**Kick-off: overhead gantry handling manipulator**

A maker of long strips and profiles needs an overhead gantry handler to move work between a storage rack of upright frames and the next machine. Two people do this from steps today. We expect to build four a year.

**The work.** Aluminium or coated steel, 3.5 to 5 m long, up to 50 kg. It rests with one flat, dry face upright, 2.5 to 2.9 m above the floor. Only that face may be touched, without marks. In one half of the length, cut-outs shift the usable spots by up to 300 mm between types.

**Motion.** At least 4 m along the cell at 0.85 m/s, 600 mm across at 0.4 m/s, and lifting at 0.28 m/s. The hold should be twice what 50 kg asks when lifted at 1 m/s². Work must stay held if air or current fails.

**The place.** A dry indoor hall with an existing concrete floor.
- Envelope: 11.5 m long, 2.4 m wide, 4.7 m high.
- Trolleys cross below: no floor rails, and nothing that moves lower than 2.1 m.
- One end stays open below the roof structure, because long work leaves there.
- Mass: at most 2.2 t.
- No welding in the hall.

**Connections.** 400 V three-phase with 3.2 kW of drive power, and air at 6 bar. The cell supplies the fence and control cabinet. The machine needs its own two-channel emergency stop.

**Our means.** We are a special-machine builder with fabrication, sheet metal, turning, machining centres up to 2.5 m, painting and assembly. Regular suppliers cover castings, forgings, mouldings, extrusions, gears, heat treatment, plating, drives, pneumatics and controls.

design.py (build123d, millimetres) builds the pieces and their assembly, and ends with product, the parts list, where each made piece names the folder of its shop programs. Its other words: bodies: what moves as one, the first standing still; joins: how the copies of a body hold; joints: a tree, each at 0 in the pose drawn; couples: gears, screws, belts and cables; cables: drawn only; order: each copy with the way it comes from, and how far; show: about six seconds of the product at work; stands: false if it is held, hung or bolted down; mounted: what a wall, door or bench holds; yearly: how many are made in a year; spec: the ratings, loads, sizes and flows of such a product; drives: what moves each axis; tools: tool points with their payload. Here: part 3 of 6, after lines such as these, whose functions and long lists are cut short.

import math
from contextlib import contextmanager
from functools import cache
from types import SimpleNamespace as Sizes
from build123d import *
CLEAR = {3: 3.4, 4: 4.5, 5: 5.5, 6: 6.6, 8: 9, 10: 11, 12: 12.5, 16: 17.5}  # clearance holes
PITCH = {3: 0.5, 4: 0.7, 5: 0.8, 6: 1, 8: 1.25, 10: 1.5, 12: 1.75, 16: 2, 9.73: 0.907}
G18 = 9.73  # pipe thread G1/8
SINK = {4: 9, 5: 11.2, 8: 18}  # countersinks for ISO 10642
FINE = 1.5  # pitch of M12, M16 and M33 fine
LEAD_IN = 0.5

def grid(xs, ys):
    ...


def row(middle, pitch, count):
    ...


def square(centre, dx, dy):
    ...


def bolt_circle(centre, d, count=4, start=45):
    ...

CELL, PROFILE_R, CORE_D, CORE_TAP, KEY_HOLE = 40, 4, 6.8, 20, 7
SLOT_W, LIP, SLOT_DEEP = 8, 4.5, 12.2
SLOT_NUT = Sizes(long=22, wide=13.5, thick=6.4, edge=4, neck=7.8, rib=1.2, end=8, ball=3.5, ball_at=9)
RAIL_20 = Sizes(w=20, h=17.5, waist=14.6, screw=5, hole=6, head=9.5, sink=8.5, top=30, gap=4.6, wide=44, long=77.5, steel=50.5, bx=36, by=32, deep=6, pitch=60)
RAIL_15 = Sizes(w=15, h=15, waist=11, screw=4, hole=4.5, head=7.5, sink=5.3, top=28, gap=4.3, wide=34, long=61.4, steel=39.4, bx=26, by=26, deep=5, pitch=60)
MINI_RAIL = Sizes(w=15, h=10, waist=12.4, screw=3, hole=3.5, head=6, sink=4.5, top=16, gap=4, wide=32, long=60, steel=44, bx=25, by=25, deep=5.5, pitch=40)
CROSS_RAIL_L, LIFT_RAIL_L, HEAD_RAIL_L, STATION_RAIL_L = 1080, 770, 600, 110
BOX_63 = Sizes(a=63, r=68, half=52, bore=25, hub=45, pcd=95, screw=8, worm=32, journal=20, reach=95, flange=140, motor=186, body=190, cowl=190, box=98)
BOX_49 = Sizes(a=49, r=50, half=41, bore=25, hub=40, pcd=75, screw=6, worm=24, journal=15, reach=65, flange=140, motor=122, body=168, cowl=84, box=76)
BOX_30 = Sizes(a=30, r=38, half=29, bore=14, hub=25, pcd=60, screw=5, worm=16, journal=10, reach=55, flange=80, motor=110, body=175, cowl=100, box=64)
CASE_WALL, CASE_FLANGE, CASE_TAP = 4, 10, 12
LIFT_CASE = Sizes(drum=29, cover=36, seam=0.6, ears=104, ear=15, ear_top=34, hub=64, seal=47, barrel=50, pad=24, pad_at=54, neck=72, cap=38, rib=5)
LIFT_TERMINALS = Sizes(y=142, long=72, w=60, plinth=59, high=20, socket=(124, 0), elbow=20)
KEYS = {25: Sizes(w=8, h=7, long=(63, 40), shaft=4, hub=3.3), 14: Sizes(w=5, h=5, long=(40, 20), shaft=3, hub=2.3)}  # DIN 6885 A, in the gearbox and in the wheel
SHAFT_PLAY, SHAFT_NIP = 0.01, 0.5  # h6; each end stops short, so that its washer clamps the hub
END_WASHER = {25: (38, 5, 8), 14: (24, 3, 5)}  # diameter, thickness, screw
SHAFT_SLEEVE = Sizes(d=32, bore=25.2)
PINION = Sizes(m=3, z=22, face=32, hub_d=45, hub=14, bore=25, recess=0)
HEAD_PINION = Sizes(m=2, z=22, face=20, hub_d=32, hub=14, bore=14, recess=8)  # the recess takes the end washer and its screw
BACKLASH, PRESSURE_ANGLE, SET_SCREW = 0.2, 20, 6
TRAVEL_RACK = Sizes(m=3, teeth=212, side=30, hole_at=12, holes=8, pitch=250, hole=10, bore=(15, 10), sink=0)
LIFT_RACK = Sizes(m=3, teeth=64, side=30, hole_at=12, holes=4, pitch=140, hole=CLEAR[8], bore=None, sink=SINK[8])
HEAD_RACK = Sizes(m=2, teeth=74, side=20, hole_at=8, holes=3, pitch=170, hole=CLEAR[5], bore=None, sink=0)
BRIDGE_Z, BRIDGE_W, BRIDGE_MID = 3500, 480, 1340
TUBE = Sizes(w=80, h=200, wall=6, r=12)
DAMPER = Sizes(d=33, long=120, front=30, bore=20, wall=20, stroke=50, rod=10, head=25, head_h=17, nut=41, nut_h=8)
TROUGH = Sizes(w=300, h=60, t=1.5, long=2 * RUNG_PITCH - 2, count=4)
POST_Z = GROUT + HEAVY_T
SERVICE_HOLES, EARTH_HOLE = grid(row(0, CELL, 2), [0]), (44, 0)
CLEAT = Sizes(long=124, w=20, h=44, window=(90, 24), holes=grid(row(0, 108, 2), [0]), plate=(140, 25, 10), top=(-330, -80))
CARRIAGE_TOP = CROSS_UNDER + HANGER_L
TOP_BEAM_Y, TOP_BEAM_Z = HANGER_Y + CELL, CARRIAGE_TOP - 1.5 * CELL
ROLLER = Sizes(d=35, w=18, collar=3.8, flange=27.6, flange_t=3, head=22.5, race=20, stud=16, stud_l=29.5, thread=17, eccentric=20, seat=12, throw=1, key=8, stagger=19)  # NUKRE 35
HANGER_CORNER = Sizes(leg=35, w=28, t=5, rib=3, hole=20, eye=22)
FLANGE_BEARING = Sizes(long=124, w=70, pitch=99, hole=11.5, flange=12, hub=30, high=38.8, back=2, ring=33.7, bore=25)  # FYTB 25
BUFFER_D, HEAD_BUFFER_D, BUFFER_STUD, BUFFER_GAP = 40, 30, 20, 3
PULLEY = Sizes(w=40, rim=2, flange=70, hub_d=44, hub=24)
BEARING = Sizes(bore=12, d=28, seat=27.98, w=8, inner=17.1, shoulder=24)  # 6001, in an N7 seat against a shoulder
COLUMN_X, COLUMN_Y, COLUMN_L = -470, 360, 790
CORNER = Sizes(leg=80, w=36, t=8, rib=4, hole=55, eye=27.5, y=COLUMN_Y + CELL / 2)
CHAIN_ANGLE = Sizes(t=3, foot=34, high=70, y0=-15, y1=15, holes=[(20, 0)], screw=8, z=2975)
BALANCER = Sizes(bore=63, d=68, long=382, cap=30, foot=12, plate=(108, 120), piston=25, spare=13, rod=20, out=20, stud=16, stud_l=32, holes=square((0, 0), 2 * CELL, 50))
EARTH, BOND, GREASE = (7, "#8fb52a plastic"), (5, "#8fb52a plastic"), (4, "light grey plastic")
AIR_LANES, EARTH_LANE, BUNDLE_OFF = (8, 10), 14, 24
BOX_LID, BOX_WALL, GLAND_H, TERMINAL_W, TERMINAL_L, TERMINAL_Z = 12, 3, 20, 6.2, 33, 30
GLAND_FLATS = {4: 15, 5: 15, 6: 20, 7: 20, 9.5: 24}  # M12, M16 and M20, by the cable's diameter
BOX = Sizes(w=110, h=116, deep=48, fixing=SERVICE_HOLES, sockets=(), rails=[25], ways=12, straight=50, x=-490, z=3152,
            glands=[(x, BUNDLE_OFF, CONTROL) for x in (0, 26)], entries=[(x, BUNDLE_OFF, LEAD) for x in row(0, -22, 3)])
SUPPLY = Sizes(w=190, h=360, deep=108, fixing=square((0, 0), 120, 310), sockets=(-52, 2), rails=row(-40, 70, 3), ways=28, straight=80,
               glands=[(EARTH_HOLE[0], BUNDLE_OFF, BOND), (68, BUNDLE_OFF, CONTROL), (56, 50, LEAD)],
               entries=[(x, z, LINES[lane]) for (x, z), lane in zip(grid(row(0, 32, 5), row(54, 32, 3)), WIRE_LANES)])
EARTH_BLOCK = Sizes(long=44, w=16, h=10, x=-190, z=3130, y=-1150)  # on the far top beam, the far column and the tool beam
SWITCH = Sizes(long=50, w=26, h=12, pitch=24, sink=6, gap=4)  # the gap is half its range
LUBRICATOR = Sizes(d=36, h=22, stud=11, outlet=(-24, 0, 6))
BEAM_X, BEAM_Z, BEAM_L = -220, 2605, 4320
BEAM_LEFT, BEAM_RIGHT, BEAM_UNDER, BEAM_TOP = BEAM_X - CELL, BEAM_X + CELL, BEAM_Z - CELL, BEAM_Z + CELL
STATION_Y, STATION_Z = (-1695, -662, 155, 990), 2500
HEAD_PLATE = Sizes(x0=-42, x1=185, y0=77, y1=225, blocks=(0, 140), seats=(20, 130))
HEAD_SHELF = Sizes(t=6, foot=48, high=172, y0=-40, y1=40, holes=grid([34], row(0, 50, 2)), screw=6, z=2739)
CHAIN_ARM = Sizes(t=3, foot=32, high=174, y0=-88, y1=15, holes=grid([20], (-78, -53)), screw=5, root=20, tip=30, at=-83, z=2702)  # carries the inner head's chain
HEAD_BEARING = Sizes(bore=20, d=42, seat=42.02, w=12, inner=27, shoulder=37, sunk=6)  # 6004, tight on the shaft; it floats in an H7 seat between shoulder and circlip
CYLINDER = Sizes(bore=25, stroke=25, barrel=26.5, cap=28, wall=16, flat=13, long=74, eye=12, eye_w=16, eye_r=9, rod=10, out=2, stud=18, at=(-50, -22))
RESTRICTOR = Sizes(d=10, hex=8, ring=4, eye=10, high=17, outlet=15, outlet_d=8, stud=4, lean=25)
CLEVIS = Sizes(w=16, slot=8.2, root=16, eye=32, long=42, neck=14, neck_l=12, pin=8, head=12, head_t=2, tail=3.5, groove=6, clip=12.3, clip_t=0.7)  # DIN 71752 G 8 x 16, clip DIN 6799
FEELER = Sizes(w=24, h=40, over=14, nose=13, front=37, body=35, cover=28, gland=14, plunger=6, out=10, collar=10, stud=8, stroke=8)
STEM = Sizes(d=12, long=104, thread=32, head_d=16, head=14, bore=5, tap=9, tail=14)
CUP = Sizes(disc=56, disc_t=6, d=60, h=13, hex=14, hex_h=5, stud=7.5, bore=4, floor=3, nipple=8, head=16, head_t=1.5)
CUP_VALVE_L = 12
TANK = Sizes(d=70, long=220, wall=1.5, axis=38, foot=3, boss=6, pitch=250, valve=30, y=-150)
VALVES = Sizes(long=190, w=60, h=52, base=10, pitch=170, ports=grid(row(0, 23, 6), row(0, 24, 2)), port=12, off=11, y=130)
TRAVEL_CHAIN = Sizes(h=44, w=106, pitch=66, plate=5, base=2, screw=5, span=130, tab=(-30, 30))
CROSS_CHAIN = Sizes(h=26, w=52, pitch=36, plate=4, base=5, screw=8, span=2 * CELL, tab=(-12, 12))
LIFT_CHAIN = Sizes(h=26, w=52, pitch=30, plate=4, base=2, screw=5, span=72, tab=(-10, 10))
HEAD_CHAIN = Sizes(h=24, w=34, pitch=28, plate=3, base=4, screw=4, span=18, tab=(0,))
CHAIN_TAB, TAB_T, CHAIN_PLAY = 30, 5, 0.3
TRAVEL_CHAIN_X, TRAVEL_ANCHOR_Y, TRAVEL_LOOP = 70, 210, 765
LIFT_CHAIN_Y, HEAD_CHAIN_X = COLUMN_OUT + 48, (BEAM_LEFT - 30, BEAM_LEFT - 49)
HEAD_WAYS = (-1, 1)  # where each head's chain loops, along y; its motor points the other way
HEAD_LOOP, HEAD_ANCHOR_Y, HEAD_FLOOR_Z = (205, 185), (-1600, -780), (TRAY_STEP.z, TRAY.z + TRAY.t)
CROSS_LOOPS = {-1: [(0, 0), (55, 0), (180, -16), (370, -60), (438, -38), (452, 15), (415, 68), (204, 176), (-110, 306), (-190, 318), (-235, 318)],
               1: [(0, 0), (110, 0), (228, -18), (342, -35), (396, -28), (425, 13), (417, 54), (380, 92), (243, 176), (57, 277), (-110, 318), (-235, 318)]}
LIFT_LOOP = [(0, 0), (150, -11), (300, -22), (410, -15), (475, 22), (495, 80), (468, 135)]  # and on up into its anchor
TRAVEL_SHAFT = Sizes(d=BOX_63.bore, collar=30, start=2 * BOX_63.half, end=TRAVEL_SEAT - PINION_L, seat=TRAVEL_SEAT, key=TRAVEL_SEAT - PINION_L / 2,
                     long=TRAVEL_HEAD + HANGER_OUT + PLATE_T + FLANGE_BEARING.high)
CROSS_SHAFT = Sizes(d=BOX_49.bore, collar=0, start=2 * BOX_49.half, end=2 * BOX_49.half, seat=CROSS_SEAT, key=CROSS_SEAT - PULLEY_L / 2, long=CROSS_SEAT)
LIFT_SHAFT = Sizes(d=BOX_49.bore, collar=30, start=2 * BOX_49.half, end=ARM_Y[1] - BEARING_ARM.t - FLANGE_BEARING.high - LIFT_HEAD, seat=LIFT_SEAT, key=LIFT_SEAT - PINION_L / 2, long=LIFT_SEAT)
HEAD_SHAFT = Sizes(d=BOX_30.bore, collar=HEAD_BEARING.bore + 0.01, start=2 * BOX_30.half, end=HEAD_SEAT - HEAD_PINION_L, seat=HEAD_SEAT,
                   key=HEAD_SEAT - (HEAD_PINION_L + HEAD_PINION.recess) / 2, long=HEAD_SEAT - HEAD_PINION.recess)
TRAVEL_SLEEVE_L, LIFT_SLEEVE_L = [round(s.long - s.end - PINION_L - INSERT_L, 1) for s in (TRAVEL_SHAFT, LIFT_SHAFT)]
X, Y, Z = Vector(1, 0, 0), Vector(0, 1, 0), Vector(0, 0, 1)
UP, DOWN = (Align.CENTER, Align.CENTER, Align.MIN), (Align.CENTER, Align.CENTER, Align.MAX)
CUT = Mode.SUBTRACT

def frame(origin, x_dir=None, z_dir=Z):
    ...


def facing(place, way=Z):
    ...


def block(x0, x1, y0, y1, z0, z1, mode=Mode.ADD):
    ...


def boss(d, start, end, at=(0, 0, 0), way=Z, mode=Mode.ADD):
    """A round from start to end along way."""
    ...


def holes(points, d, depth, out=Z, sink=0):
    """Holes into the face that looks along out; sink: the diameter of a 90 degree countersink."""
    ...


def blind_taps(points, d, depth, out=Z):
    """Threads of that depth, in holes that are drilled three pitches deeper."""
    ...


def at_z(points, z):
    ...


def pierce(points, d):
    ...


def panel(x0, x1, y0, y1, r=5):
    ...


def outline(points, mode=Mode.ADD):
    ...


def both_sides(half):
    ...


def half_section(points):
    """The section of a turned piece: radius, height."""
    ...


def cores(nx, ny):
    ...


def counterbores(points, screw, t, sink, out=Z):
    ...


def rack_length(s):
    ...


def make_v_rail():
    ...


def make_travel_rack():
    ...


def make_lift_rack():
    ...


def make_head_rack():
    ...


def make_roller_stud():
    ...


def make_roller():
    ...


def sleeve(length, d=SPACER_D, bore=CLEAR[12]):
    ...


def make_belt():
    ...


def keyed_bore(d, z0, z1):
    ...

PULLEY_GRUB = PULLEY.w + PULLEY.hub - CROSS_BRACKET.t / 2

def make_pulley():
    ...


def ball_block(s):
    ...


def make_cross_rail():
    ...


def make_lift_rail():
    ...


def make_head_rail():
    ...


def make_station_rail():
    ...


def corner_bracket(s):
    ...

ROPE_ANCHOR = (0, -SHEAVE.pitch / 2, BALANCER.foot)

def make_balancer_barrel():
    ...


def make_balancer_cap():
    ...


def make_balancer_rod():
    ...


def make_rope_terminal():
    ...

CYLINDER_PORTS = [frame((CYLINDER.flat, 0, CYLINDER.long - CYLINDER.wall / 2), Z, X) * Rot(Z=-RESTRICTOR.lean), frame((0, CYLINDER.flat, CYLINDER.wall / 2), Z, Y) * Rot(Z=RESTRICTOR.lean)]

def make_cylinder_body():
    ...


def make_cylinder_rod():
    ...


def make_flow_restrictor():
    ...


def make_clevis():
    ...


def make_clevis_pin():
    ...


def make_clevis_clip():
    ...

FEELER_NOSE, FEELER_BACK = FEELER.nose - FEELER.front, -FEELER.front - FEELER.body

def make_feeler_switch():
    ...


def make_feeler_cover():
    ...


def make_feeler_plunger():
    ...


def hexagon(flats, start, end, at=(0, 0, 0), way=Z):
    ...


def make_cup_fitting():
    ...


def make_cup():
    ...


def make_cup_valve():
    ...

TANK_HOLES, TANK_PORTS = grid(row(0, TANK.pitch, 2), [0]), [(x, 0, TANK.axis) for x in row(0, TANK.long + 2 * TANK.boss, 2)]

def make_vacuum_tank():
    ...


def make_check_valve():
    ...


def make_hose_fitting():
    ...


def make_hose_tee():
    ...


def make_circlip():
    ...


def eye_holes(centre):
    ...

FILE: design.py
# ---------------------------------------------------------------- drives

def gear_section(s):
    pitch, alpha = s.m * s.z / 2, math.radians(PRESSURE_ANGLE)
    base, tip, root = pitch * math.cos(alpha), pitch + s.m, pitch - 1.25 * s.m

    def half(r):
        roll = math.acos(min(base / r, 1))
        return (math.pi * s.m / 2 - BACKLASH) / 2 / pitch + math.tan(alpha) - alpha - math.tan(roll) + roll

    def polar(r, turn):
        return r * math.cos(turn), r * math.sin(turn)

    radii, step = [base + (tip - base) * f for f in (0, 0.15, 0.4, 0.7, 1)], 2 * math.pi / s.z
    with BuildSketch() as section:
        with BuildLine():
            for mid in (k * step for k in range(s.z)):
                for side in (-1, 1):
                    Line(polar(root, mid + side * half(root)), polar(base, mid + side * half(base)))
                    Spline([polar(r, mid + side * half(r)) for r in radii])
                ThreePointArc(polar(tip, mid - half(tip)), polar(tip, mid), polar(tip, mid + half(tip)))
                ThreePointArc(polar(root, mid + half(root)), polar(root, mid + step / 2), polar(root, mid + step - half(root)))
        make_face()
    return section.sketch


def pinion(s):
    with BuildPart() as gear:
        extrude(gear_section(s), s.face, dir=Z)
        boss(s.hub_d, s.face, s.face + s.hub)
        holes([(0, 0, s.face + s.hub)], s.bore, s.hub, sink=s.bore + 2 * LEAD_IN)
        keyed_bore(s.bore, 0, s.face + s.hub)
        if s.recess:
            holes([(0, 0, 0)], END_WASHER[s.bore][0] + 1, s.recess, -Z)
    return gear.part


def make_pinion():
    return pinion(PINION)


def make_head_pinion():
    return pinion(HEAD_PINION)


def key_places(s):
    """Middle and length of the key in the gearbox, and of the key in the wheel."""
    return list(zip((s.start / 2, s.key), KEYS[s.d].long))


def shaft(s):
    key, screw = KEYS[s.d], END_WASHER[s.d][2]
    with BuildPart() as bar:
        boss(s.d - SHAFT_PLAY, SHAFT_NIP, s.long - SHAFT_NIP)
        chamfer(bar.edges().filter_by(GeomType.CIRCLE), 2 * LEAD_IN)
        if s.collar:
            boss(s.collar, s.start, s.end)
            chamfer(bar.edges().filter_by(GeomType.CIRCLE).group_by(SortBy.RADIUS)[-1], LEAD_IN)
        with BuildSketch(Plane.YZ.offset(s.d / 2 - key.shaft)):
            for z, long in key_places(s):
                with Locations((0, z)):
                    SlotOverall(long, key.w, rotation=90)
        extrude(amount=key.h, mode=CUT)
        for z, out in ((SHAFT_NIP, -Z), (s.long - SHAFT_NIP, Z)):
            blind_taps([(0, 0, z)], screw, 2.5 * screw, out)
    return bar.part


def make_travel_shaft():
    return shaft(TRAVEL_SHAFT)


def make_cross_shaft():
    return shaft(CROSS_SHAFT)


def make_lift_shaft():
    return shaft(LIFT_SHAFT)


def make_head_shaft():
    return shaft(HEAD_SHAFT)


def make_travel_sleeve():
    return sleeve(TRAVEL_SLEEVE_L, SHAFT_SLEEVE.d, SHAFT_SLEEVE.bore)


def make_lift_sleeve():
    return sleeve(LIFT_SLEEVE_L, SHAFT_SLEEVE.d, SHAFT_SLEEVE.bore)


def parallel_key(d, long):
    with BuildPart() as key:
        with BuildSketch():
            SlotOverall(long, KEYS[d].w)
        extrude(amount=KEYS[d].h)
        chamfer(key.faces().sort_by(Axis.Z)[0].edges() + key.faces().sort_by(Axis.Z)[-1].edges(), 0.3)
    return key.part


def ring(d, bore, t):
    with BuildPart() as disc:
        with BuildSketch():
            Circle(d / 2)
            pierce([(0, 0)], bore)
        extrude(amount=t)
    return disc.part


def end_washer(bore):
    d, t, screw = END_WASHER[bore]
    return ring(d, CLEAR[screw], t)


def make_shaft_washer():
    return end_washer(BOX_49.bore)


def make_head_shaft_washer():
    return end_washer(BOX_30.bore)


# A gearmotor's output runs along z; its worm and motor lie along y, at x = a. Worm and wheel are drawn without teeth

def worm_bearing(g):
    return 2 * g.journal + 2, 0.5 * g.journal + 2  # outside, width


def wheel_bearing(g):
    return g.hub + 18, 9


def on_worm(g, d, y0, y1, mode=Mode.ADD):
    boss(d, y0, y1, (g.a, 0, 0), Y, mode)


def gear_case(g):
    seat, inside = worm_bearing(g)[0], g.half - CASE_TAP - 2
    with BuildPart() as case:
        boss(2 * g.r, 4 - g.half, g.half - 4)
        fillet(case.edges().filter_by(GeomType.CIRCLE), 2)
        boss(g.pcd + 2.2 * g.screw, -g.half, g.half)  # machined faces
        with BuildSketch(Plane.XZ.offset(g.r)):  # the worm's barrel
            with Locations((g.a, 0)):
                RectangleRounded(seat + 3 * CASE_WALL, 1.5 * g.half, 8)
        extrude(amount=-g.r - g.reach + 1)
        for z in row(0, g.half / 2.5, 3):  # cooling ribs
            block(g.a, g.a + seat / 2 + 2.5 * CASE_WALL, 6 - g.r, g.reach - 1, z - 1.5, z + 1.5)
        on_worm(g, g.flange, g.reach - CASE_FLANGE, g.reach)
        boss(2 * (g.r - CASE_WALL), -inside, inside, mode=CUT)  # oil room
        boss(wheel_bearing(g)[0], -g.half, g.half, mode=CUT)
        on_worm(g, seat, CASE_WALL - g.r, g.reach, CUT)
        for side in (1, -1):
            holes(at_z(bolt_circle((0, 0), g.pcd), side * g.half), g.screw, CASE_TAP, Z * side)
    return case.part


def worm_wheel(g):
    inside = g.half - CASE_TAP - 2
    with BuildPart() as wheel:
        boss(g.hub - 0.06, -g.half, g.half)
        boss(g.hub + 6, 0.05 - inside, inside - 0.05)  # shoulders between the bearings
        boss(2 * g.a - g.worm - 1, -g.worm / 2.5, g.worm / 2.5)  # bronze rim
        keyed_bore(g.bore, -g.half, g.half)
    return wheel.part


def motor_stack(g):
    return g.reach + 0.3 * g.body, g.reach + 0.75 * g.body


def rotor(g):
    back = g.reach + g.body
    with BuildPart() as part:
        on_worm(g, g.journal - 0.06, CASE_WALL - g.r + 1, back + 0.85 * g.cowl)
        on_worm(g, g.worm, CASE_WALL - g.r + worm_bearing(g)[1] + 0.05, g.reach - worm_bearing(g)[1] - 0.05)  # worm
        on_worm(g, 0.45 * g.motor - 1, *motor_stack(g))  # cage
        with BuildSketch(Plane.XZ.offset(-back - 0.55 * g.cowl)):  # fan
            with Locations((g.a, 0)):
                with PolarLocations(0, 3, angular_range=180):
                    Rectangle(0.8 * g.motor, 3)
        extrude(amount=0.15 * g.cowl)
    return part.part


def stator(g):
    front, back = motor_stack(g)
    with BuildPart() as part:
        on_worm(g, 0.78 * g.motor, front, back)
        on_worm(g, 0.7 * g.motor, front - 0.08 * g.body, back + 0.08 * g.body)  # winding heads
        on_worm(g, 0.45 * g.motor, g.reach, g.reach + g.body, CUT)
    return part.part


def motor_gland(g):
    return Vector(g.a + g.motor / 2 + 14, g.reach + 0.55 * g.body + g.box / 2 + 14, 0)


def motor_frame(g):
    front, back, mid = g.reach + 0.18 * g.body, g.reach + g.body, g.reach + 0.55 * g.body
    with BuildPart() as housing:
        with BuildSketch(Plane.XZ.offset(-front)):
            with Locations((g.a, 0)):
                Circle(0.43 * g.motor)
                with PolarLocations(0.44 * g.motor, 24):
                    Rectangle(0.1 * g.motor, 3)  # fins
        extrude(amount=front - back + 1)
        on_worm(g, g.flange, g.reach, g.reach + CASE_FLANGE)
        on_worm(g, 0.7 * g.motor, g.reach + 1, front)
        on_worm(g, 0.99 * g.motor, front - 8, front + 4)  # end shields
        on_worm(g, 0.99 * g.motor, back - 14, back)
        top = g.a + g.motor / 2 + 30
        block(g.a, top, mid - g.box / 2, mid + g.box / 2, -g.box / 2, g.box / 2)  # terminal box and lid
        block(top, top + 8, mid - g.box / 2 - 2, mid + g.box / 2 + 2, -g.box / 2 - 2, g.box / 2 + 2)
        for z in row(0, g.box / 2, 2):  # keyed sockets for power and encoder
            boss(18, -15, 0, motor_gland(g) + Z * z, Y)
        on_worm(g, 0.78 * g.motor, front, back - 14, CUT)
        on_worm(g, g.journal + 4, g.reach, front, CUT)
        on_worm(g, worm_bearing(g)[0], front, back, CUT)
    return housing.part


def motor_brake(g):
    back = g.reach + g.body
    with BuildPart() as brake:
        on_worm(g, 0.68 * g.motor, back, back + 0.35 * g.cowl)
        on_worm(g, g.journal + 0.4, back, back + g.cowl, CUT)
    return brake.part


def motor_encoder(g):
    back = g.reach + g.body
    with BuildPart() as encoder:
        on_worm(g, 0.36 * g.motor, back + 0.62 * g.cowl, back + g.cowl - 2)
        on_worm(g, g.journal + 0.4, back, back + 0.87 * g.cowl, CUT)
    return encoder.part


def motor_cowl(g):
    back = g.reach + g.body
    with BuildPart() as cowl:
        on_worm(g, g.motor, back, back + g.cowl)
        fillet(cowl.edges().filter_by(GeomType.CIRCLE).sort_by(Axis.Y)[-1], 0.1 * g.motor)
        offset(amount=-2, openings=cowl.faces().sort_by(Axis.Y)[0])
        if g.cowl > g.motor:  # a long cowl is in two, with a bead at the joint
            with Locations(frame((g.a, back + 0.6 * g.cowl, 0), None, Y)):
                add(ring(g.motor + 3, g.motor - 2, 4))
        with BuildSketch(Plane.XZ.offset(-back - g.cowl)):  # air grille
            with Locations((g.a, 0)):
                with PolarLocations(0.29 * g.motor, 16):
                    Rectangle(0.16 * g.motor, 5)
        extrude(amount=3, mode=CUT)
    return cowl.part


def make_lift_case():
    g, s = BOX_49, LIFT_CASE
    inside, flange = g.half - CASE_TAP - 2, g.reach - CASE_FLANGE
    with BuildPart() as case:
        boss(2 * g.r, -s.cover, s.cover)
        fillet(case.edges().filter_by(GeomType.CIRCLE), 4)
        for side in (Z, -Z):  # the seam of each side cover
            with Locations(frame(side * s.drum, None, side)):
                add(ring(2 * g.r + 1, 2 * (g.r - 1), s.seam), mode=CUT)
        for x, y in bolt_circle((0, 0), s.ears):  # the covers' ears and screws
            boss(s.ear, -s.ear_top, s.ear_top, (x, y, 0))
            hexagon(FLATS[5], -s.ear_top - 4, s.ear_top + 4, (x, y, 0))
        boss(s.hub, -g.half, g.half)  # machined faces: the hub, and a spoke to each fixing hole
        with BuildSketch():
            with PolarLocations((s.hub + g.pcd) / 4, 4, 45):
                SlotCenterToCenter((g.pcd - s.hub) / 2, 2.2 * g.screw)
        extrude(amount=g.half, both=True)
        on_worm(g, s.barrel, -g.r, flange)  # the worm's barrel, with its end cap and a flat on each side
        on_worm(g, s.cap, -g.r - 3, -g.r)
        with BuildSketch():
            panel(s.pad_at - s.pad / 2, s.pad_at + s.pad / 2, 4 - g.r, flange - 14, 4)
        extrude(amount=s.drum - 1, both=True)
        with Locations(frame((g.a, flange, 0), None, -Y)):  # the neck, and its gussets
            Cone(s.neck / 2, s.barrel / 2 - 1, 16, align=UP)
        for turn in (0, 60, -60):
            with BuildSketch(Plane(Pos(g.a, flange, 0) * Rot(Y=turn))):
                outline([(0, 0), (g.flange / 2 - 6, 0), (g.flange / 2 - 6, -3), (s.barrel / 2 - 1, -g.r), (0, -g.r)])
            extrude(amount=s.rib / 2, both=True)
        on_worm(g, g.flange, flange, g.reach)
        for x, z in bolt_circle((g.a, 0), g.flange - 25):  # the motor's bolts
            hexagon(FLATS[8], flange - 5, flange, (x, 0, z), Y)
        boss(2 * (g.r - CASE_WALL), -inside, inside, mode=CUT)  # oil room
        boss(wheel_bearing(g)[0], -inside - wheel_bearing(g)[1], inside + wheel_bearing(g)[1], mode=CUT)
        boss(s.seal, -g.half, g.half, mode=CUT)
        on_worm(g, worm_bearing(g)[0], CASE_WALL - g.r, g.reach, CUT)
        for side in (1, -1):
            holes(at_z(bolt_circle((0, 0), g.pcd), side * g.half), g.screw, CASE_TAP, Z * side)
    return case.part


def make_lift_frame():
    g, t = BOX_49, LIFT_TERMINALS
    front, back = g.reach + 0.18 * g.body, g.reach + g.body
    with BuildPart() as housing:
        on_worm(g, 0.96 * g.motor, g.reach + CASE_FLANGE, front + 4)  # end shields
        fillet(housing.edges().filter_by(GeomType.CIRCLE).sort_by(Axis.Y)[0], 8)
        on_worm(g, 0.99 * g.motor, back - 34, back)
        on_worm(g, g.flange, g.reach, g.reach + CASE_FLANGE)
        with BuildSketch(Plane.XZ.offset(-front)):
            with Locations((g.a, 0)):
                Circle(0.44 * g.motor)
                with PolarLocations(0.44 * g.motor, 48):
                    Rectangle(0.06 * g.motor, 2.5)  # fins
        extrude(amount=front - back + 1)
        for x, z in bolt_circle((g.a, 0), g.motor - 2):  # tie rods, in lugs on both shields
            boss(5, front - 12, back - 20, (x, 0, z), Y)
            for y in (front - 8, back - 33):
                boss(12, y, y + 11, (x, 0, z), Y)
        with BuildSketch(Plane.YZ.offset(g.a)):  # the terminal box's plinth
            panel(t.y - t.long / 2, t.y + t.long / 2, -t.w / 2, t.w / 2)
        extrude(amount=t.plinth)
        on_worm(g, 0.78 * g.motor, front, back - 14, CUT)
        on_worm(g, g.journal + 4, g.reach, front, CUT)
        on_worm(g, worm_bearing(g)[0], front, back, CUT)
    return housing.part


def angle_socket(spot, out, way, d):
    """A keyed socket that stands out from a wall and turns to look along way."""
    reach = LIFT_TERMINALS.elbow / 2
    boss(d, 0, reach + d / 2, spot, out)
    boss(d - 2, 0, LIFT_TERMINALS.elbow, spot + out * reach, way)


LIFT_SOCKETS = [(Vector(BOX_49.a + LIFT_TERMINALS.plinth + LIFT_TERMINALS.high, *LIFT_TERMINALS.socket), X, (Y - Z * 2).normalized()),
                (Vector(BOX_49.a, BOX_49.reach + BOX_49.body + BOX_49.cowl, 0), Y, X)]  # power and encoder


def make_lift_terminal_box():
    t = LIFT_TERMINALS
    with BuildPart() as box:
        with BuildSketch(Plane.YZ.offset(BOX_49.a + t.plinth)):
            panel(t.y - t.long / 2, t.y + t.long / 2, -t.w / 2, t.w / 2)
        extrude(amount=t.high)
        fillet(box.edges().group_by(Axis.X)[-1], 4)
        for y, z in square((t.y, 0), t.long - 16, t.w - 16):  # its screws
            boss(HEADS_D[4], 0, 2, (BOX_49.a + t.plinth + t.high, y, z), X)
        angle_socket(*LIFT_SOCKETS[0], 18)
    return box.part


def make_lift_encoder():
    with BuildPart() as encoder:
        add(motor_encoder(BOX_49))
        boss(14, -3, 0, LIFT_SOCKETS[1][0], Y)
        angle_socket(*LIFT_SOCKETS[1], 14)
    return encoder.part


def make_lift_cowl():
    with BuildPart() as cowl:
        add(motor_cowl(BOX_49))
        holes([LIFT_SOCKETS[1][0]], 16, 3, Y)
    return cowl.part


def make_bearing_housing():
    s = FLANGE_BEARING
    with BuildPart() as housing:
        with BuildSketch() as flange:
            outline(both_sides([(14, -s.w / 2), (s.long / 2, -11), (s.long / 2, 11), (14, s.w / 2)]))
            fillet(flange.vertices(), 12)
            pierce(bolt_circle((0, 0), s.pitch, 2, 0), s.hole)
        extrude(amount=s.flange)
        boss(s.w - 4, 0, s.hub)
        boss(s.ring + 0.1, 0, s.hub, mode=CUT)
        boss(s.ring + 8.1, 11.95, 20.05, mode=CUT)  # ball race
    return housing.part


def make_bearing_insert():
    s = FLANGE_BEARING
    with BuildPart() as insert:
        boss(s.ring, s.back, s.high)
        boss(s.ring + 8, 12, 20)
        boss(s.bore, 0, s.high, mode=CUT)
        boss(SET_SCREW, 0, s.ring, (0, 0, s.high - 4.5), Y, CUT)
    return insert.part


def inner_ring(b):
    return ring(b.inner, b.bore, b.w)

def outer_ring(b):
    return ring(b.d, b.inner + 0.1, b.w)


# ---------------------------------------------------------------- energy chains

def chain(s, path):
    """Links along the path, which leaves the origin along x; the end tab's seat looks to -y."""
    count, h = round(path.length / s.pitch), s.h / 2 - 0.5

    def along(k):
        way = path.tangent_at(k / count)
        return Pos(path.position_at(k / count)) * Rot(Z=math.degrees(math.atan2(way.Y, way.X)))

    def edge(side):  # a notch at every pin
        steps = [(k + f, y) for k in range(count) for f, y in ((0, 0.6 * h), (0.08, h), (0.92, h))] + [(count, 0.6 * h)]
        return [(-CHAIN_TAB, side * s.h / 2), (-2, side * s.h / 2)] + [tuple((along(k) * Pos(0, side * y)).position)[:2] for k, y in steps]

    with BuildPart() as part:
        block(-CHAIN_TAB, -2, -s.h / 2, TAB_T - s.h / 2, -s.w / 2, s.w / 2)
        holes([(-CHAIN_TAB / 2, -s.h / 2, z) for z in s.tab], CLEAR[5], TAB_T, -Y)
        with BuildSketch(Plane.XY.offset(-s.w / 2), Plane.XY.offset(s.w / 2 - s.plate)):  # side plates
            outline(edge(1) + edge(-1)[::-1])
        extrude(amount=s.plate, clean=False)
        with BuildSketch(Plane.XY.offset(1 - s.w / 2)):  # cross bars
            with Locations(*[along(k + 0.5) * Pos(0, y) for k in range(count) for y in (3.5 - h, h - 3.5)]):
                Rectangle(0.45 * s.pitch, 2.5)
        extrude(amount=s.w - 2, clean=False)
    return part.part


def u_path(out, back, drop):
    with BuildLine() as path:
        Line((0, 0), (out, 0))
        ThreePointArc((out, 0), (out + drop / 2, -drop / 2), (out, -drop))
        Line((out, -drop), (back, -drop))
    return path.wire()


def hanging_path(points, end):
    with BuildLine() as path:
        Spline(points[:-1], tangents=[(1, 0), end])
        Line(*points[-2:])
    return path.wire()


def lying(s):
    return s.base + CHAIN_PLAY + s.h / 2  # a chain's middle above its anchor's seat


TRAVEL_CHAIN_START = Vector(TRAVEL_CHAIN_X, -TOP_BEAM_Y - CHAIN_TAB / 2, CARRIAGE_TOP + TRAVEL_CHAIN.h / 2)
TRAVEL_PATH = u_path(TRAVEL_LOOP, TRAVEL_CHAIN_START.Y - TRAVEL_ANCHOR_Y - CHAIN_TAB / 2, TRAVEL_CHAIN_START.Z - BRIDGE_Z - TUBE.w - TROUGH.t - lying(TRAVEL_CHAIN))
CHAIN_ANGLE_X = COLUMN_X + CELL - CHAIN_ANGLE.holes[0][0]
LIFT_CHAIN_START = Vector(CHAIN_ANGLE_X + CHAIN_ANGLE.t + LIFT_CHAIN.h / 2, 0, CHAIN_ANGLE.z - CHAIN_TAB / 2)
LIFT_ANCHOR_Z = BEAM_Z - CELL / 2
LIFT_RISE = [(LIFT_CHAIN_START.Z - LIFT_ANCHOR_Z + along, BEAM_LEFT - lying(LIFT_CHAIN) - LIFT_CHAIN_START.X) for along in (CELL / 2, -CHAIN_TAB / 2)]
CROSS_PATHS, LIFT_PATH = {side: hanging_path(loop, (-1, 0)) for side, loop in CROSS_LOOPS.items()}, hanging_path(LIFT_LOOP + LIFT_RISE, (-1, 0))
HEAD_CHAIN_START = [Vector(HEAD_CHAIN_X[0], STATION_Y[0] + HEAD_PLATE.seats[0] - HEAD_SHELF.y1, HEAD_SHELF.z + HEAD_CHAIN.h / 2),
                    Vector(HEAD_CHAIN_X[1], STATION_Y[1] + CHAIN_ARM.at + CHAIN_TAB / 2, CHAIN_ARM.z + HEAD_CHAIN.h / 2)]
HEAD_PATHS = [u_path(HEAD_LOOP[k], way * (HEAD_ANCHOR_Y[k] - start.Y) - CHAIN_TAB / 2, start.Z - HEAD_FLOOR_Z[k] - lying(HEAD_CHAIN))
              for k, (way, start) in enumerate(zip(HEAD_WAYS, HEAD_CHAIN_START))]


def make_travel_chain():
    return chain(TRAVEL_CHAIN, TRAVEL_PATH)


def make_cross_chain():
    return chain(CROSS_CHAIN, CROSS_PATHS[-1])


def make_far_cross_chain():
    return chain(CROSS_CHAIN, CROSS_PATHS[1])


def make_lift_chain():
    return chain(LIFT_CHAIN, LIFT_PATH)


def make_outer_head_chain():
    return chain(HEAD_CHAIN, HEAD_PATHS[0])


def make_inner_head_chain():
    return chain(HEAD_CHAIN, HEAD_PATHS[1])


def anchor_holes(s):
    return grid([0], row(0, s.span, 2))


def chain_anchor(s):
    with BuildPart() as anchor:
        with BuildSketch():
            Rectangle(CHAIN_TAB, max(s.span + 2.2 * s.screw, s.w + 2 * s.plate))
        extrude(amount=s.base)
        holes(at_z(anchor_holes(s), s.base), CLEAR[s.screw], s.base, sink=SINK[s.screw] * (s.span < s.w))
        for side in (1, -1):
            block(-CHAIN_TAB / 2, CHAIN_TAB / 2, side * (s.w / 2 + CHAIN_PLAY), side * (s.w / 2 + s.plate), s.base, s.base + s.h)
    return anchor.part


# ---------------------------------------------------------------- electrics, air and small bought parts

def lid_holes(s):
    return square((0, 0), s.w - 14, s.h - 14)


def box_glands(s):
    return [(x, -s.h / 2, z) for x, z, _ in s.glands]


def box_entries(s):
    return [(x, s.h / 2, z) for x, z, _ in s.entries]


def box_room(s):
    with BuildSketch() as room:
        Rectangle(s.w - 2 * BOX_WALL, s.h - 2 * BOX_WALL)
        pierce(lid_holes(s), 14)
    return room.sketch


def terminal_box(s):
    with BuildPart() as box:
        with BuildSketch():
            RectangleRounded(s.w, s.h, 6)
        extrude(amount=s.deep)
        extrude(Pos(0, 0, BOX_WALL) * box_room(s), s.deep, mode=CUT)
        holes(at_z(lid_holes(s), s.deep), 4, 12)
        holes(at_z(s.fixing, BOX_WALL), CLEAR[5], BOX_WALL)
        for spot, (_, _, (d, _)) in zip(box_glands(s) + box_entries(s), s.glands + s.entries):  # a gland for each cable
            out = Y * math.copysign(1, spot[1])
            hexagon(GLAND_FLATS[d], 0, GLAND_H - 6, spot, out)
            boss(d + 7, 0, GLAND_H, spot, out)
            boss(d + 0.4, -BOX_WALL, GLAND_H, spot, out, CUT)
        for x in s.sockets:  # keyed, for the cabinet's power and signal cables
            block(x - 25, x + 25, -s.h / 2 - 28, -s.h / 2, 14, s.deep - 14)
    return box.part


def box_lid(s):
    with BuildPart() as lid:
        with BuildSketch():
            RectangleRounded(s.w, s.h, 6)
        extrude(amount=BOX_LID)
        chamfer(lid.edges().group_by(Axis.Z)[-1], 1.5)
        extrude(box_room(s), BOX_LID - BOX_WALL, mode=CUT)
        counterbores(lid_holes(s), 4, BOX_LID, BOX_LID / 2)
    return lid.part


def terminals(s):
    half = s.ways * TERMINAL_W / 2 + 3
    with BuildPart() as strip:
        block(-half, half, s.rails[0] - 17.5, s.rails[-1] + 17.5, BOX_WALL, BOX_WALL + 1.5)
        for y in s.rails:
            block(-half, half, y - 17.5, y + 17.5, BOX_WALL, BOX_WALL + 7.5)  # DIN rail 35
        with BuildSketch(Plane.XY.offset(BOX_WALL + 7)):
            with Locations(*grid(row(0, TERMINAL_W, s.ways), s.rails)):
                Rectangle(TERMINAL_W - 0.4, TERMINAL_L)
        extrude(amount=30)
    return strip.part


SWITCH_HOLES = grid(row(0, SWITCH.pitch, 2), [0])


def make_limit_switch():
    s = SWITCH
    with BuildPart() as switch:
        Box(s.long, s.w, s.h, align=UP)
        chamfer(switch.edges().group_by(Axis.Z)[-1], 1.5)
        boss(8, 0, s.long / 2 + 12, (0, 0, s.h / 2), X)  # M8 plug
        counterbores(SWITCH_HOLES, 5, s.h, s.sink)
    return switch.part


def hub_holes(s):
    return grid(row(0, s.pitch, 2), [0])


def sensor_hub(s):
    with BuildPart() as hub:
        with BuildSketch():
            RectangleRounded(s.long, s.w, 4)
        extrude(amount=s.h)
        for x in s.ports:  # keyed M8 sockets
            boss(10, s.h, s.h + s.port, (x, 0, 0))
        counterbores(hub_holes(s), 5, s.h, SWITCH.sink)
    return hub.part


def photo_eye(s):
    with BuildPart() as eye:
        Box(s.w, s.h, s.deep, align=UP)
        fillet(eye.edges().filter_by(Axis.X), 3)
        boss(s.w * 0.6, s.deep, s.deep + 3)  # lens
        boss(10, 0, s.w / 2 + 14, (0, 0, s.deep / 2), -X)  # M12 plug
        holes(at_z(eye_holes((0, 0)), 0), 4, 9, -Z)
    return eye.part


VALVE_HOLES = grid(row(0, VALVES.pitch, 2), [-VALVES.off])


def make_valve_terminal():
    s = VALVES
    with BuildPart() as valves:
        Box(s.long, s.w, s.base, align=UP)
        for x, _ in s.ports[::2]:
            block(x - 11, x + 11, -s.w / 2, s.w / 2, s.base, s.h)
        for x, y in s.ports:
            boss(11, s.h, s.h + s.port, (x, y, 0))
        holes(at_z(VALVE_HOLES, s.base), CLEAR[8], s.base)
    return valves.part


AIR_OUTLETS, AIR_PLUG = [(-84, 40, z) for z in (18, 40)], (-48, 6, 40)


def make_air_unit():
    with BuildPart() as unit:
        block(-30, 30, -10, 60, 0, 3)
        block(-72, 72, 20, 60, 3, 55)
        boss(18, 72, 92, (0, 40, 30), X)  # inlet G1/4, for the shop's air
        boss(28, 60, 85, (48, 0, 30), Y)  # lockable shut-off and vent valve
        boss(26, -60, 20, (0, 0, 34), Y)  # filter bowl
        boss(12, 0, 14, AIR_PLUG, Y)  # M12 plug of the pressure switches
        for x, outlet in zip((0, -48), AIR_OUTLETS):  # a regulator and a gauge for each outlet
            boss(36, 60, 110, (x, 0, 30), Y)
            boss(36, 55, 70, (x, 40, 0))
            boss(14, 0, 12, outlet, X)
        holes(at_z(SERVICE_HOLES, 3), CLEAR[5], 3)
    return unit.part


def make_cable_cleat():
    s = CLEAT
    with BuildPart() as cleat:
        Box(s.long, s.w, s.h, align=UP)
        with Locations((0, 0, BUNDLE_OFF)):
            Box(s.window[0], s.w, s.window[1], mode=CUT)
        holes(at_z(s.holes, s.h), CLEAR[5], s.h)
    return cleat.part


LUG_END = (0, 21, 3.4)


def make_earth_lug():
    with BuildPart() as lug:
        with BuildSketch():
            Circle(4.75)
            Rectangle(5, 12, align=(Align.CENTER, Align.MIN))
            pierce([(0, 0)], 5.3)
        extrude(amount=1)
        boss(6.4, -13, 0, LUG_END, Y)  # crimp barrel
    return lug.part


def make_earth_block():
    s = EARTH_BLOCK
    with BuildPart() as bar:
        Box(s.long, s.w, s.h, align=UP)
        for way in (-1, 1):
            holes([(way * s.long / 2, 0, s.h / 2)], EARTH[0] + 0.4, s.h, X * way)
            boss(7, s.h, s.h + 3, (way * (s.long - s.h) / 2, 0, 0))  # clamping screw
        holes([(0, 0, s.h)], CLEAR[5], s.h)
    return bar.part


def make_stop_box():
    with BuildPart() as box:
        with BuildSketch():
            panel(-34, 34, 10, 78, 6)
        extrude(amount=54)
        block(-30, 30, -10, 12, 0, 3)
        holes([(0, 44, 54)], 22, 20)
        holes(at_z(SERVICE_HOLES, 3), CLEAR[5], 3)
    return box.part


def make_stop_button():
    with BuildPart() as button:
        boss(40, 70, 84, (0, 44, 0))
        fillet(button.edges().sort_by(Axis.Z)[-1], 6)
        boss(22, 34, 70, (0, 44, 0))
    return button.part


def make_lubricator():
    s = LUBRICATOR
    with BuildPart() as cartridge:
        boss(s.d, 0, s.h)
        chamfer(cartridge.edges().sort_by(Axis.Z)[-1], 3)
        boss(16, s.h, s.h + 4)
        boss(6, -s.stud, 0)
        boss(8, 0, s.d / 2, s.outlet, X)
    return cartridge.part


def rubber_buffer(d):
    with BuildPart() as rubber:
        boss(d, 2, d)
        fillet(rubber.edges().sort_by(Axis.Z)[-1], 3)
    return rubber.part


def buffer_stud(d):
    with BuildPart() as stud:
        boss(d, 0, 2)
        boss(8, -BUFFER_STUD, 0)
    return stud.part


DAMPER_OUT = DAMPER.front + DAMPER.stroke + DAMPER.head_h  # from the stop block's face


def make_travel_buffer():
    s = DAMPER
    with BuildPart() as body:
        boss(s.d, s.front - s.long, s.front)
        boss(s.bore, s.front - s.long + s.wall, s.front - s.wall, mode=CUT)
        boss(s.rod + 0.06, 0, s.front, mode=CUT)
    return body.part


def make_travel_buffer_rod():
    s = DAMPER
    with BuildPart() as rod:
        boss(s.head, DAMPER_OUT - s.head_h, DAMPER_OUT)
        chamfer(rod.edges().sort_by(Axis.Z)[-1], 1)
        boss(s.rod, 0, DAMPER_OUT - 1)
        boss(s.bore - 0.1, 0, s.front - s.wall)  # piston
    return rod.part


def make_travel_buffer_nut():
    with BuildPart() as nut:
        hexagon(DAMPER.nut, 0, DAMPER.nut_h)
        boss(DAMPER.d, 0, DAMPER.nut_h, mode=CUT)
    return nut.part


def make_floor_anchor():
    with BuildPart() as anchor:
        boss(16, -POST_Z, 28)  # ends at the floor
        boss(50, 0, 3)
        with BuildSketch():
            RegularPolygon(12, 6, major_radius=False)
        extrude(amount=17)
    return anchor.part


def slot_nut(d, count=1):
    """With one thread, or as a bar with one in each cell."""
    s = SLOT_NUT
    end, long = (s.end, s.long) if count == 1 else (count * CELL / 2, count * CELL)
    with BuildPart() as nut:
        with BuildSketch(Plane.YZ.offset(-end)):
            outline(both_sides([(s.wide / 2 - s.thick + s.edge, -s.thick), (s.wide / 2, -s.edge), (s.wide / 2, 0), (s.neck / 2, 0), (s.neck / 2, s.rib)]))
        extrude(amount=long)
        holes(at_z(cores(count, 1), s.rib), d, s.rib + s.thick)
        boss(s.ball, LIP - SLOT_DEEP, 0, (s.ball_at, 0, 0))  # the sprung ball that keeps it in place
    return nut.part


HEADS_D, SOCKETS, FLATS = {3: 5.5, 4: 7, 5: 8.5, 6: 10, 8: 13, 10: 16, 12: 18}, {3: 2.5, 4: 3, 5: 4, 6: 5, 8: 6, 10: 8, 12: 10}, {4: 7, 5: 8, 6: 10, 8: 13, 10: 16, 12: 18, 16: 24}


def socket(flats, top, depth):
    with BuildSketch(Plane.XY.offset(top)) as hexagon:
        RegularPolygon(flats / 2, 6, major_radius=False)
    extrude(hexagon.sketch, -depth, mode=CUT)


def cap_screw(d, length):
    with BuildPart() as screw:
        boss(HEADS_D[d], 0, d)
        boss(d, -length, 0)
        socket(SOCKETS[d], d, 0.55 * d)
    return screw.part


def button_screw(d, length):
    with BuildPart() as screw:
        revolve(half_section([(0, -length), (d / 2, -length), (d / 2, 0), (0.875 * d, 0), (0.875 * d, 0.1 * d), (0.4 * d, 0.55 * d), (0, 0.55 * d)]), Axis.Z)
        socket(SOCKETS[d] - 1, 0.55 * d, 0.35 * d)
    return screw.part


def sunk_screw(d, length):
    with BuildPart() as screw:
        revolve(half_section([(0, -length), (d / 2, -length), (d / 2, -0.62 * d), (1.12 * d, 0), (0, 0)]), Axis.Z)
        socket(SOCKETS[d] - 1, 0, 0.4 * d)
    return screw.part


def set_screw(d, length):
    with BuildPart() as screw:
        boss(d, -length, 0)
        socket(d / 2, 0, d / 2)
    return screw.part


def hex_bolt(d, length):
    with BuildPart() as screw:
        with BuildSketch():
            RegularPolygon(FLATS[d] / 2, 6, major_radius=False)
        extrude(amount=0.625 * d)
        boss(d, -length, 0)
    return screw.part


def hex_nut(d, high, collar=0):
    with BuildPart() as nut:
        with BuildSketch():
            RegularPolygon(FLATS[d] / 2, 6, major_radius=False)
        extrude(amount=high)
        if collar:  # holds the nylon insert
            with Locations((0, 0, high)):
                Cone(0.47 * FLATS[d], 0.4 * FLATS[d], collar, align=UP)
        boss(d, 0, high + collar, mode=CUT)
    return nut.part


# ---------------------------------------------------------------- the list of pieces

S235, C45, AL, PROFILE = "mild steel S235", "steel C45", "aluminium 6061-T6", "aluminium 6063-T6"
YELLOW, GREY, BLUE, ZINC, BRIGHT = "#d9d245 paint", "#566270 paint", "#1468c8 paint", "zinc steel", "aluminium"
pieces, shapes = {}, {}


def made(material, finish, *names):
    for name in names:
        folder = name.lower().replace(" ", "_")
        pieces[name] = {"folder": folder, "material": material, "finish": finish}
        shapes[name] = globals()["make_" + folder]


def bought(name, sold_as, shape, material=None, finish=None, grams=None, **more):
    facts = {"bought": sold_as, "material": material, "finish": finish, "grams": grams, **more}
    pieces[name], shapes[name] = {word: value for word, value in facts.items() if value}, shape


def threads(points, d, depth, out=Z, male=False, fine=False):
    return [{"male": male, "d": d, "pitch": FINE if fine else PITCH[d], "from": list(Vector(p)), "to": list(Vector(p) - out * depth)} for p in points]


made(S235, YELLOW, "Base plate", "Post", "Service post", "Post flange", "Post head", "Post cap", "Portal beam", "Gusset", "Portal pad", "Bridge flange", "Side member", "Rung", "Brace",
     "Stop block", "Travel cam", "Bridge packer", "Brace pad", "Brace foot", "Portal ledge", "Cleat plate")
made(S235, "steel", "Rail seat", "Rack seat")
made(C45, "steel", "Pinion", "Head pinion", "Travel shaft", "Cross shaft", "Lift shaft", "Head shaft")
made("galvanised steel DX51D", ZINC, "Trough", "End trough", "Cable duct")
made(PROFILE, BRIGHT, "Cross beam", "End tie", "Top beam", "Hanger", "Column", "Top tie", "Bottom tie", "Yoke", "Saddle beam", "Tool beam")
made(AL, BRIGHT, "Hanger plate", "Drive plate", "Roller shoe", "Idler", "Near slide plate", "Far slide plate", "Riser", "Fork", "Saddle plate", "Saddle cheek",
     "Head plate", "Station plate", "Station spacer", "Cup bar", "Feeler bar", "Bar lug", "End guard", "Rail stop", "Belt clamp", "Belt jaw", "Cross bracket", "Flag spacer", "Head quill")
made(AL, GREY, "Beam bracket")
made(S235, GREY, "Foot plate", "Stop bar")
made(S235, ZINC, "Drop hook", "Travel bracket", "Cross flag", "Stop angle", "Idler angle", "Cable arm", "Cross slot bar", "Lift slot bar", "Head slot bar", "Slide rib", "Chain shelf",
     "Chain angle", "Rack strip", "Rope bar", "Saddle arm", "Lift flag", "Head shelf", "Inner head shelf", "Sensor plate", "Shaft washer", "Head shaft washer",
     "Joint strip", "Rope keeper", "Buffer pad", "Bearing arm", "Chain arm", "Outer paddle", "Inner paddle", "Beam paddle", "Feeler holder")
made("free-cutting steel 11SMnPb30", ZINC, "Idler spacer", "Idler sleeve", "Sheave spacer", "Sheave", "Stem", "Travel sleeve", "Lift sleeve", "Paddle spacer")
made("stainless steel 304", "stainless steel", "Chain tray", "Tray step", "Tray skirt")
made(S235, "black paint", "Hanger cap")
made("acetal (POM)", "black plastic", "Glide strip")
made("acetal (POM)", "white plastic", "Feeler rod")
pieces["Stem"]["threads"] = threads([(0, 0, STEM.thread)], STEM.d, STEM.thread, male=True) + threads([(0, 0, 0)], 6, STEM.tap, -Z) + threads([(0, 0, STEM.long)], G18, STEM.tap)

bought("V rail", "V guide rail 35 x 16, 3000 long, tracks 60 HRC", make_v_rail, "hardened shaft steel", "ground steel", 10400)
for axis, s, shape, grams in (("Travel", TRAVEL_RACK, make_travel_rack, 12400), ("Lift", LIFT_RACK, make_lift_rack, 3720), ("Head", HEAD_RACK, make_head_rack, 1290)):
    bought(f"{axis} rack", f"gear rack module {s.m}, {s.side} x {s.side} x {rack_length(s):.0f}, straight teeth, C45, induction hardened and ground, {s.holes} fixing holes at {s.pitch}", shape, C45, "ground steel", grams)
ROLLER_UNIT = "cam follower NUKRE 35, 35 x 18, crowned, sealed, stud M16x1.5 with eccentric collar 20"
bought("Roller stud", ROLLER_UNIT, make_roller_stud, "bearing steel", "steel", 110,
       threads=threads([(0, 0, ROLLER.thread - ROLLER.stud_l)], ROLLER.stud, ROLLER.thread, male=True, fine=True))
bought("Roller", ROLLER_UNIT, make_roller, "bearing steel", "ground steel", 67)
for axis, runners, s, length, shape, rail_grams, block_grams in (("Cross", "two carriages 20, standard", RAIL_20, CROSS_RAIL_L, make_cross_rail, 2390, 300),
                                                                 ("Lift", "two carriages 20, standard", RAIL_20, LIFT_RAIL_L, make_lift_rail, 1700, 300),
                                                                 ("Head", "two carriages 15, standard", RAIL_15, HEAD_RAIL_L, make_head_rail, 870, 180),
                                                                 ("Station", "long carriage 15, miniature", MINI_RAIL, STATION_RAIL_L, make_station_rail, 105, 90)):
    guide = f"profile rail and {runners}, {length} long"
    bought(f"{axis} rail", guide, shape, "bearing steel", "ground steel", rail_grams)
    bought(f"{axis} block", guide, lambda s=s: ball_block(s), "bearing steel", "ground steel", block_grams, threads=threads(at_z(square((0, 0), s.bx, s.by), s.top), s.screw, s.deep))

GEARMOTORS = {  # sizes, ratio, name, and the grams of case, wheel, frame, stator, rotor, brake and cowl
    "Travel": (BOX_63, 10, "worm gearbox 63, 10:1, with IEC 90 brake motor 400 V 1.5 kW 2850 rpm, brake 16 N m, multi-turn encoder", (3600, 2100, 4600, 6200, 4200, 2600, 900)),
    "Cross": (BOX_49, 24, "worm gearbox 49, 24:1, with IEC 63 brake motor 400 V 0.55 kW 3440 rpm at 120 Hz, brake 4 N m, multi-turn encoder", (1500, 1000, 1500, 2000, 1300, 850, 200)),
    "Lift": (BOX_49, 36, "worm gearbox 49, 36:1, with IEC 63 brake motor 400 V 0.75 kW 3400 rpm at 120 Hz, brake 6 N m, multi-turn encoder", (1500, 1000, 1500, 2100, 1350, 900, 200)),
    "Head": (BOX_30, 30, "worm gearbox 30, 30:1, with IEC 56 brake motor 400 V 0.18 kW 2800 rpm, brake 2 N m, multi-turn encoder", (650, 300, 1100, 1500, 900, 600, 180))}


def list_gearmotor(axis):
    g, _, unit, grams = GEARMOTORS[axis]
    taps = [t for side in (1, -1) for t in threads(at_z(bolt_circle((0, 0), g.pcd), side * g.half), g.screw, CASE_TAP, Z * side)]
    bought(f"{axis} gear case", unit, lambda: gear_case(g), "aluminium", BRIGHT, grams[0], threads=taps)
    bought(f"{axis} worm wheel", unit, lambda: worm_wheel(g), "phosphor bronze", "bronze", grams[1])
    bought(f"{axis} motor frame", unit, lambda: motor_frame(g), "aluminium", BRIGHT, grams[2])
    bought(f"{axis} stator", unit, lambda: stator(g), "electrical steel", "copper", grams[3])
    bought(f"{axis} rotor", unit, lambda: rotor(g), "steel", "steel", grams[4])
    bought(f"{axis} brake", unit, lambda: motor_brake(g), "steel", "blackened steel", grams[5])
    bought(f"{axis} cowl", unit, lambda: motor_cowl(g), "mild steel", BLUE, grams[6])
    bought(f"{axis} encoder", unit, lambda: motor_encoder(g), "aluminium", "black paint", 150)
    bought(f"{axis} wheel bearing", unit, lambda: ring(wheel_bearing(g)[0], g.hub, wheel_bearing(g)[1]), "bearing steel", "steel", 2 * g.hub)
    bought(f"{axis} lip seal", unit, lambda: ring(wheel_bearing(g)[0], g.hub, CASE_TAP + 2 - wheel_bearing(g)[1]), "rubber NBR", "black rubber", 10)
    bought(f"{axis} worm bearing", unit, lambda: ring(worm_bearing(g)[0], g.journal, worm_bearing(g)[1]), "bearing steel", "steel", round(0.15 * g.journal ** 2))


for axis in GEARMOTORS:
    list_gearmotor(axis)
shapes.update({"Lift gear case": make_lift_case, "Lift motor frame": make_lift_frame, "Lift encoder": make_lift_encoder, "Lift cowl": make_lift_cowl,
               "Lift lip seal": lambda: ring(LIFT_CASE.seal, BOX_49.hub, CASE_TAP + 2 - wheel_bearing(BOX_49)[1])})
bought("Lift terminal box", GEARMOTORS["Lift"][2], make_lift_terminal_box, "PA6-GF30", "black plastic", 110)
for d, key in KEYS.items():
    for long in key.long:
        bought(f"Key {key.w}x{long}", f"parallel key DIN6885 A {key.w} x {key.h} x {long}, steel C45", lambda d=d, long=long: parallel_key(d, long), C45, "steel", round(0.0075 * key.w * key.h * long))
BEARING_UNIT = "oval flanged ball bearing unit FYTB 25, bore 25, bolts M10 at 99"
bought("Bearing housing", BEARING_UNIT, make_bearing_housing, "cast iron", "dark grey paint", 520)
bought("Bearing insert", BEARING_UNIT, make_bearing_insert, "bearing steel", "steel", 100, threads=threads([(0, FLANGE_BEARING.ring / 2, FLANGE_BEARING.high - 4.5)], SET_SCREW, (FLANGE_BEARING.ring - FLANGE_BEARING.bore) / 2, Y))
bought("Inner ring", "BEARING 6001", lambda: inner_ring(BEARING))
bought("Outer ring", "BEARING 6001", lambda: outer_ring(BEARING))
bought("Head inner ring", "BEARING 6004", lambda: inner_ring(HEAD_BEARING))
bought("Head outer ring", "BEARING 6004", lambda: outer_ring(HEAD_BEARING))
bought("Circlip", "bore circlip DIN 472 42 x 1.75, groove 44.5 x 1.85", make_circlip, "spring steel", "blackened spring steel", 5, flexible=True)
bought("Belt", "timing belt AT10, 32 wide, polyurethane with steel cords, 273 teeth", make_belt, "rubber", "white plastic", 500, flexible=True)
bought("Pulley", "timing pulley AT10, 20 teeth, bore 25 with keyway", make_pulley, "aluminium", BRIGHT, 330,
       threads=threads([(0, -PULLEY.hub_d / 2, PULLEY_GRUB)], SET_SCREW, (PULLEY.hub_d - BOX_49.bore) / 2, -Y))
for name, s, grams in (("Corner bracket", CORNER, 170), ("Hanger bracket", HANGER_CORNER, 30)):
    bought(name, f"die-cast corner bracket {s.leg} x {s.leg} for profile, slot 8", lambda s=s: corner_bracket(s), "aluminium", "grey paint", grams)
BALANCER_UNIT = "round air cylinder 63 x 275, brass barrel, rear flange, 1870 N at 6 bar, rod end M16x1.5, hose-burst valve in the port, rod side vented"
bought("Balancer barrel", BALANCER_UNIT, make_balancer_barrel, "brass", "brass", 2900, threads=threads([ROPE_ANCHOR], 8, BALANCER.foot))
bought("Balancer cap", BALANCER_UNIT, make_balancer_cap, "aluminium", "dark grey paint", 330)
bought("Balancer rod", BALANCER_UNIT, make_balancer_rod, "stainless steel", "chrome", 1150,
       threads=threads([(0, 0, BALANCER.long + BALANCER.out)], BALANCER.stud, BALANCER.stud_l, -Z, male=True, fine=True))
bought("Rope terminal", "swaged terminal M8 for wire rope 4", make_rope_terminal, "stainless steel", "steel", 30, threads=threads([(0, 0, 0)], 8, 10, male=True))
CYLINDER_UNIT = "round air cylinder 25 x 25, short, double acting, 295 N out and 247 N in at 6 bar, rear eye 8, rod end M8, with two piston switches"
bought("Cylinder body", CYLINDER_UNIT, make_cylinder_body, "aluminium", BRIGHT, 110, threads=[t for port in CYLINDER_PORTS for t in threads([port.position], 5, RESTRICTOR.stud + 1, facing(port))])
bought("Cylinder rod", CYLINDER_UNIT, make_cylinder_rod, "stainless steel", "chrome", 60, threads=threads([(0, 0, -CYLINDER.out)], 8, CYLINDER.stud, male=True))
bought("Flow restrictor", "one-way flow restrictor M5, banjo, push-in for tube 4", make_flow_restrictor, "brass", "brass", 12, threads=threads([(0, 0, 0)], 5, RESTRICTOR.stud, male=True))
bought("Clevis", "clevis DIN 71752 G 8 x 16, M8", make_clevis, "free-cutting steel", ZINC, 37, threads=threads([(0, 0, 0)], 8, CLEVIS.root))
bought("Clevis pin", "clevis pin 8 x 16 with head and groove", make_clevis_pin, "free-cutting steel", ZINC, 9)
bought("Clevis clip", "E-clip DIN 6799 6", make_clevis_clip, "spring steel", "blackened spring steel", 0.3, flexible=True)
FEELER_UNIT = "plunger limit switch 24 V, snap action, 63 x 40 x 24, nose M12x1.5, sprung plunger with stud M4, trips at 2 of 8 mm, 6 N"
bought("Feeler switch", FEELER_UNIT, make_feeler_switch, "aluminium", "grey paint", 70, threads=threads([(0, 0, FEELER_NOSE)], 12, FEELER.nose, male=True, fine=True))
bought("Feeler cover", FEELER_UNIT, make_feeler_cover, "PBT-GF30", "#78aee8 plastic", 25)
bought("Feeler plunger", FEELER_UNIT, make_feeler_plunger, "stainless steel", "steel", 9, threads=threads([(0, 0, FEELER_NOSE + FEELER.out)], 4, FEELER.stud, -Z, male=True))
CUP_UNIT = "vacuum suction cup 60 mm, flat, light NBR with friction face on an aluminium disc, G1/8 male, 216 N pull and 151 N shear at 0.8 bar"
bought("Cup fitting", CUP_UNIT, make_cup_fitting, "aluminium", BRIGHT, 43, threads=threads([(0, 0, 0)], G18, CUP.stud, male=True))
bought("Cup", CUP_UNIT, make_cup, "rubber NBR", "#e4e4e8 rubber", 12)
bought("Cup valve", "vacuum flow check valve M6, shuts when its cup leaks", make_cup_valve, "brass", "nickel", 7,
       threads=threads([(0, 0, 0)], 6, 5, male=True) + threads([(0, 0, CUP_VALVE_L)], 6, 7))
bought("Vacuum tank", "vacuum reservoir 0.75 l, 70 x 220, two ports M6, with foot", make_vacuum_tank, "aluminium", BRIGHT, 330,
       threads=[t for port, way in zip(TANK_PORTS, (-X, X)) for t in threads([port], 6, TANK.boss, way)])
bought("Check valve", "vacuum non-return valve M6, push-in for tube 6", make_check_valve, "brass", "nickel", 28, threads=threads([(0, 0, 0)], 6, 5, male=True))
bought("Hose fitting", "push-in fitting M6 for tube 6", make_hose_fitting, "brass", "nickel", 9, threads=threads([(0, 0, 0)], 6, 5, male=True))
bought("Hose tee", "push-in reducing tee for tubes 6, 4 and 6", make_hose_tee, "brass", "nickel", 22)
for name, s, shape, grams, anchor in (("Travel", TRAVEL_CHAIN, make_travel_chain, 3600, ("PA6-GF30", "black plastic", 50)),
                                      ("Cross", CROSS_CHAIN, make_cross_chain, 580, ("mild steel", "black paint", 155)),
                                      ("Far cross", CROSS_CHAIN, make_far_cross_chain, 570, ("mild steel", "black paint", 155)),
                                      ("Lift", LIFT_CHAIN, make_lift_chain, 340, ("mild steel", ZINC, 80)),
                                      ("Outer head", HEAD_CHAIN, make_outer_head_chain, 150, ("PA6-GF30", "black plastic", 12)),
                                      ("Inner head", HEAD_CHAIN, make_inner_head_chain, 140, ("PA6-GF30", "black plastic", 12))):
    unit = f"energy chain {s.h} x {s.w}, pitch {s.pitch}, with separators, pivoting end brackets and strain relief combs ({name.lower()})"
    bought(f"{name} chain", unit, shape, "PA6-GF30", "black plastic", grams)
    bought(f"{name} chain anchor", unit, lambda s=s: chain_anchor(s), *anchor)
for name, s, grams in (("Column", BOX, (190, 130, 60)), ("Supply", SUPPLY, (950, 1100, 260))):
    unit = f"terminal box {s.w} x {s.h} x {s.deep + BOX_LID}, IP54, with {len(s.glands + s.entries)} cable glands, DIN rail, screen clamps and {s.ways * len(s.rails)} terminals 400 V 20 A"
    bought(f"{name} box", unit, lambda s=s: terminal_box(s), "PC V0", "light grey plastic", grams[0], threads=threads(at_z(lid_holes(s), s.deep), 4, 12))
    bought(f"{name} terminals", unit, lambda s=s: terminals(s), "PA6 V0", "grey plastic", grams[1])
    bought(f"{name} box lid", f"lid for terminal box {s.w} x {s.h}, with gasket", lambda s=s: box_lid(s), "PC V0", "light grey plastic", grams[2])
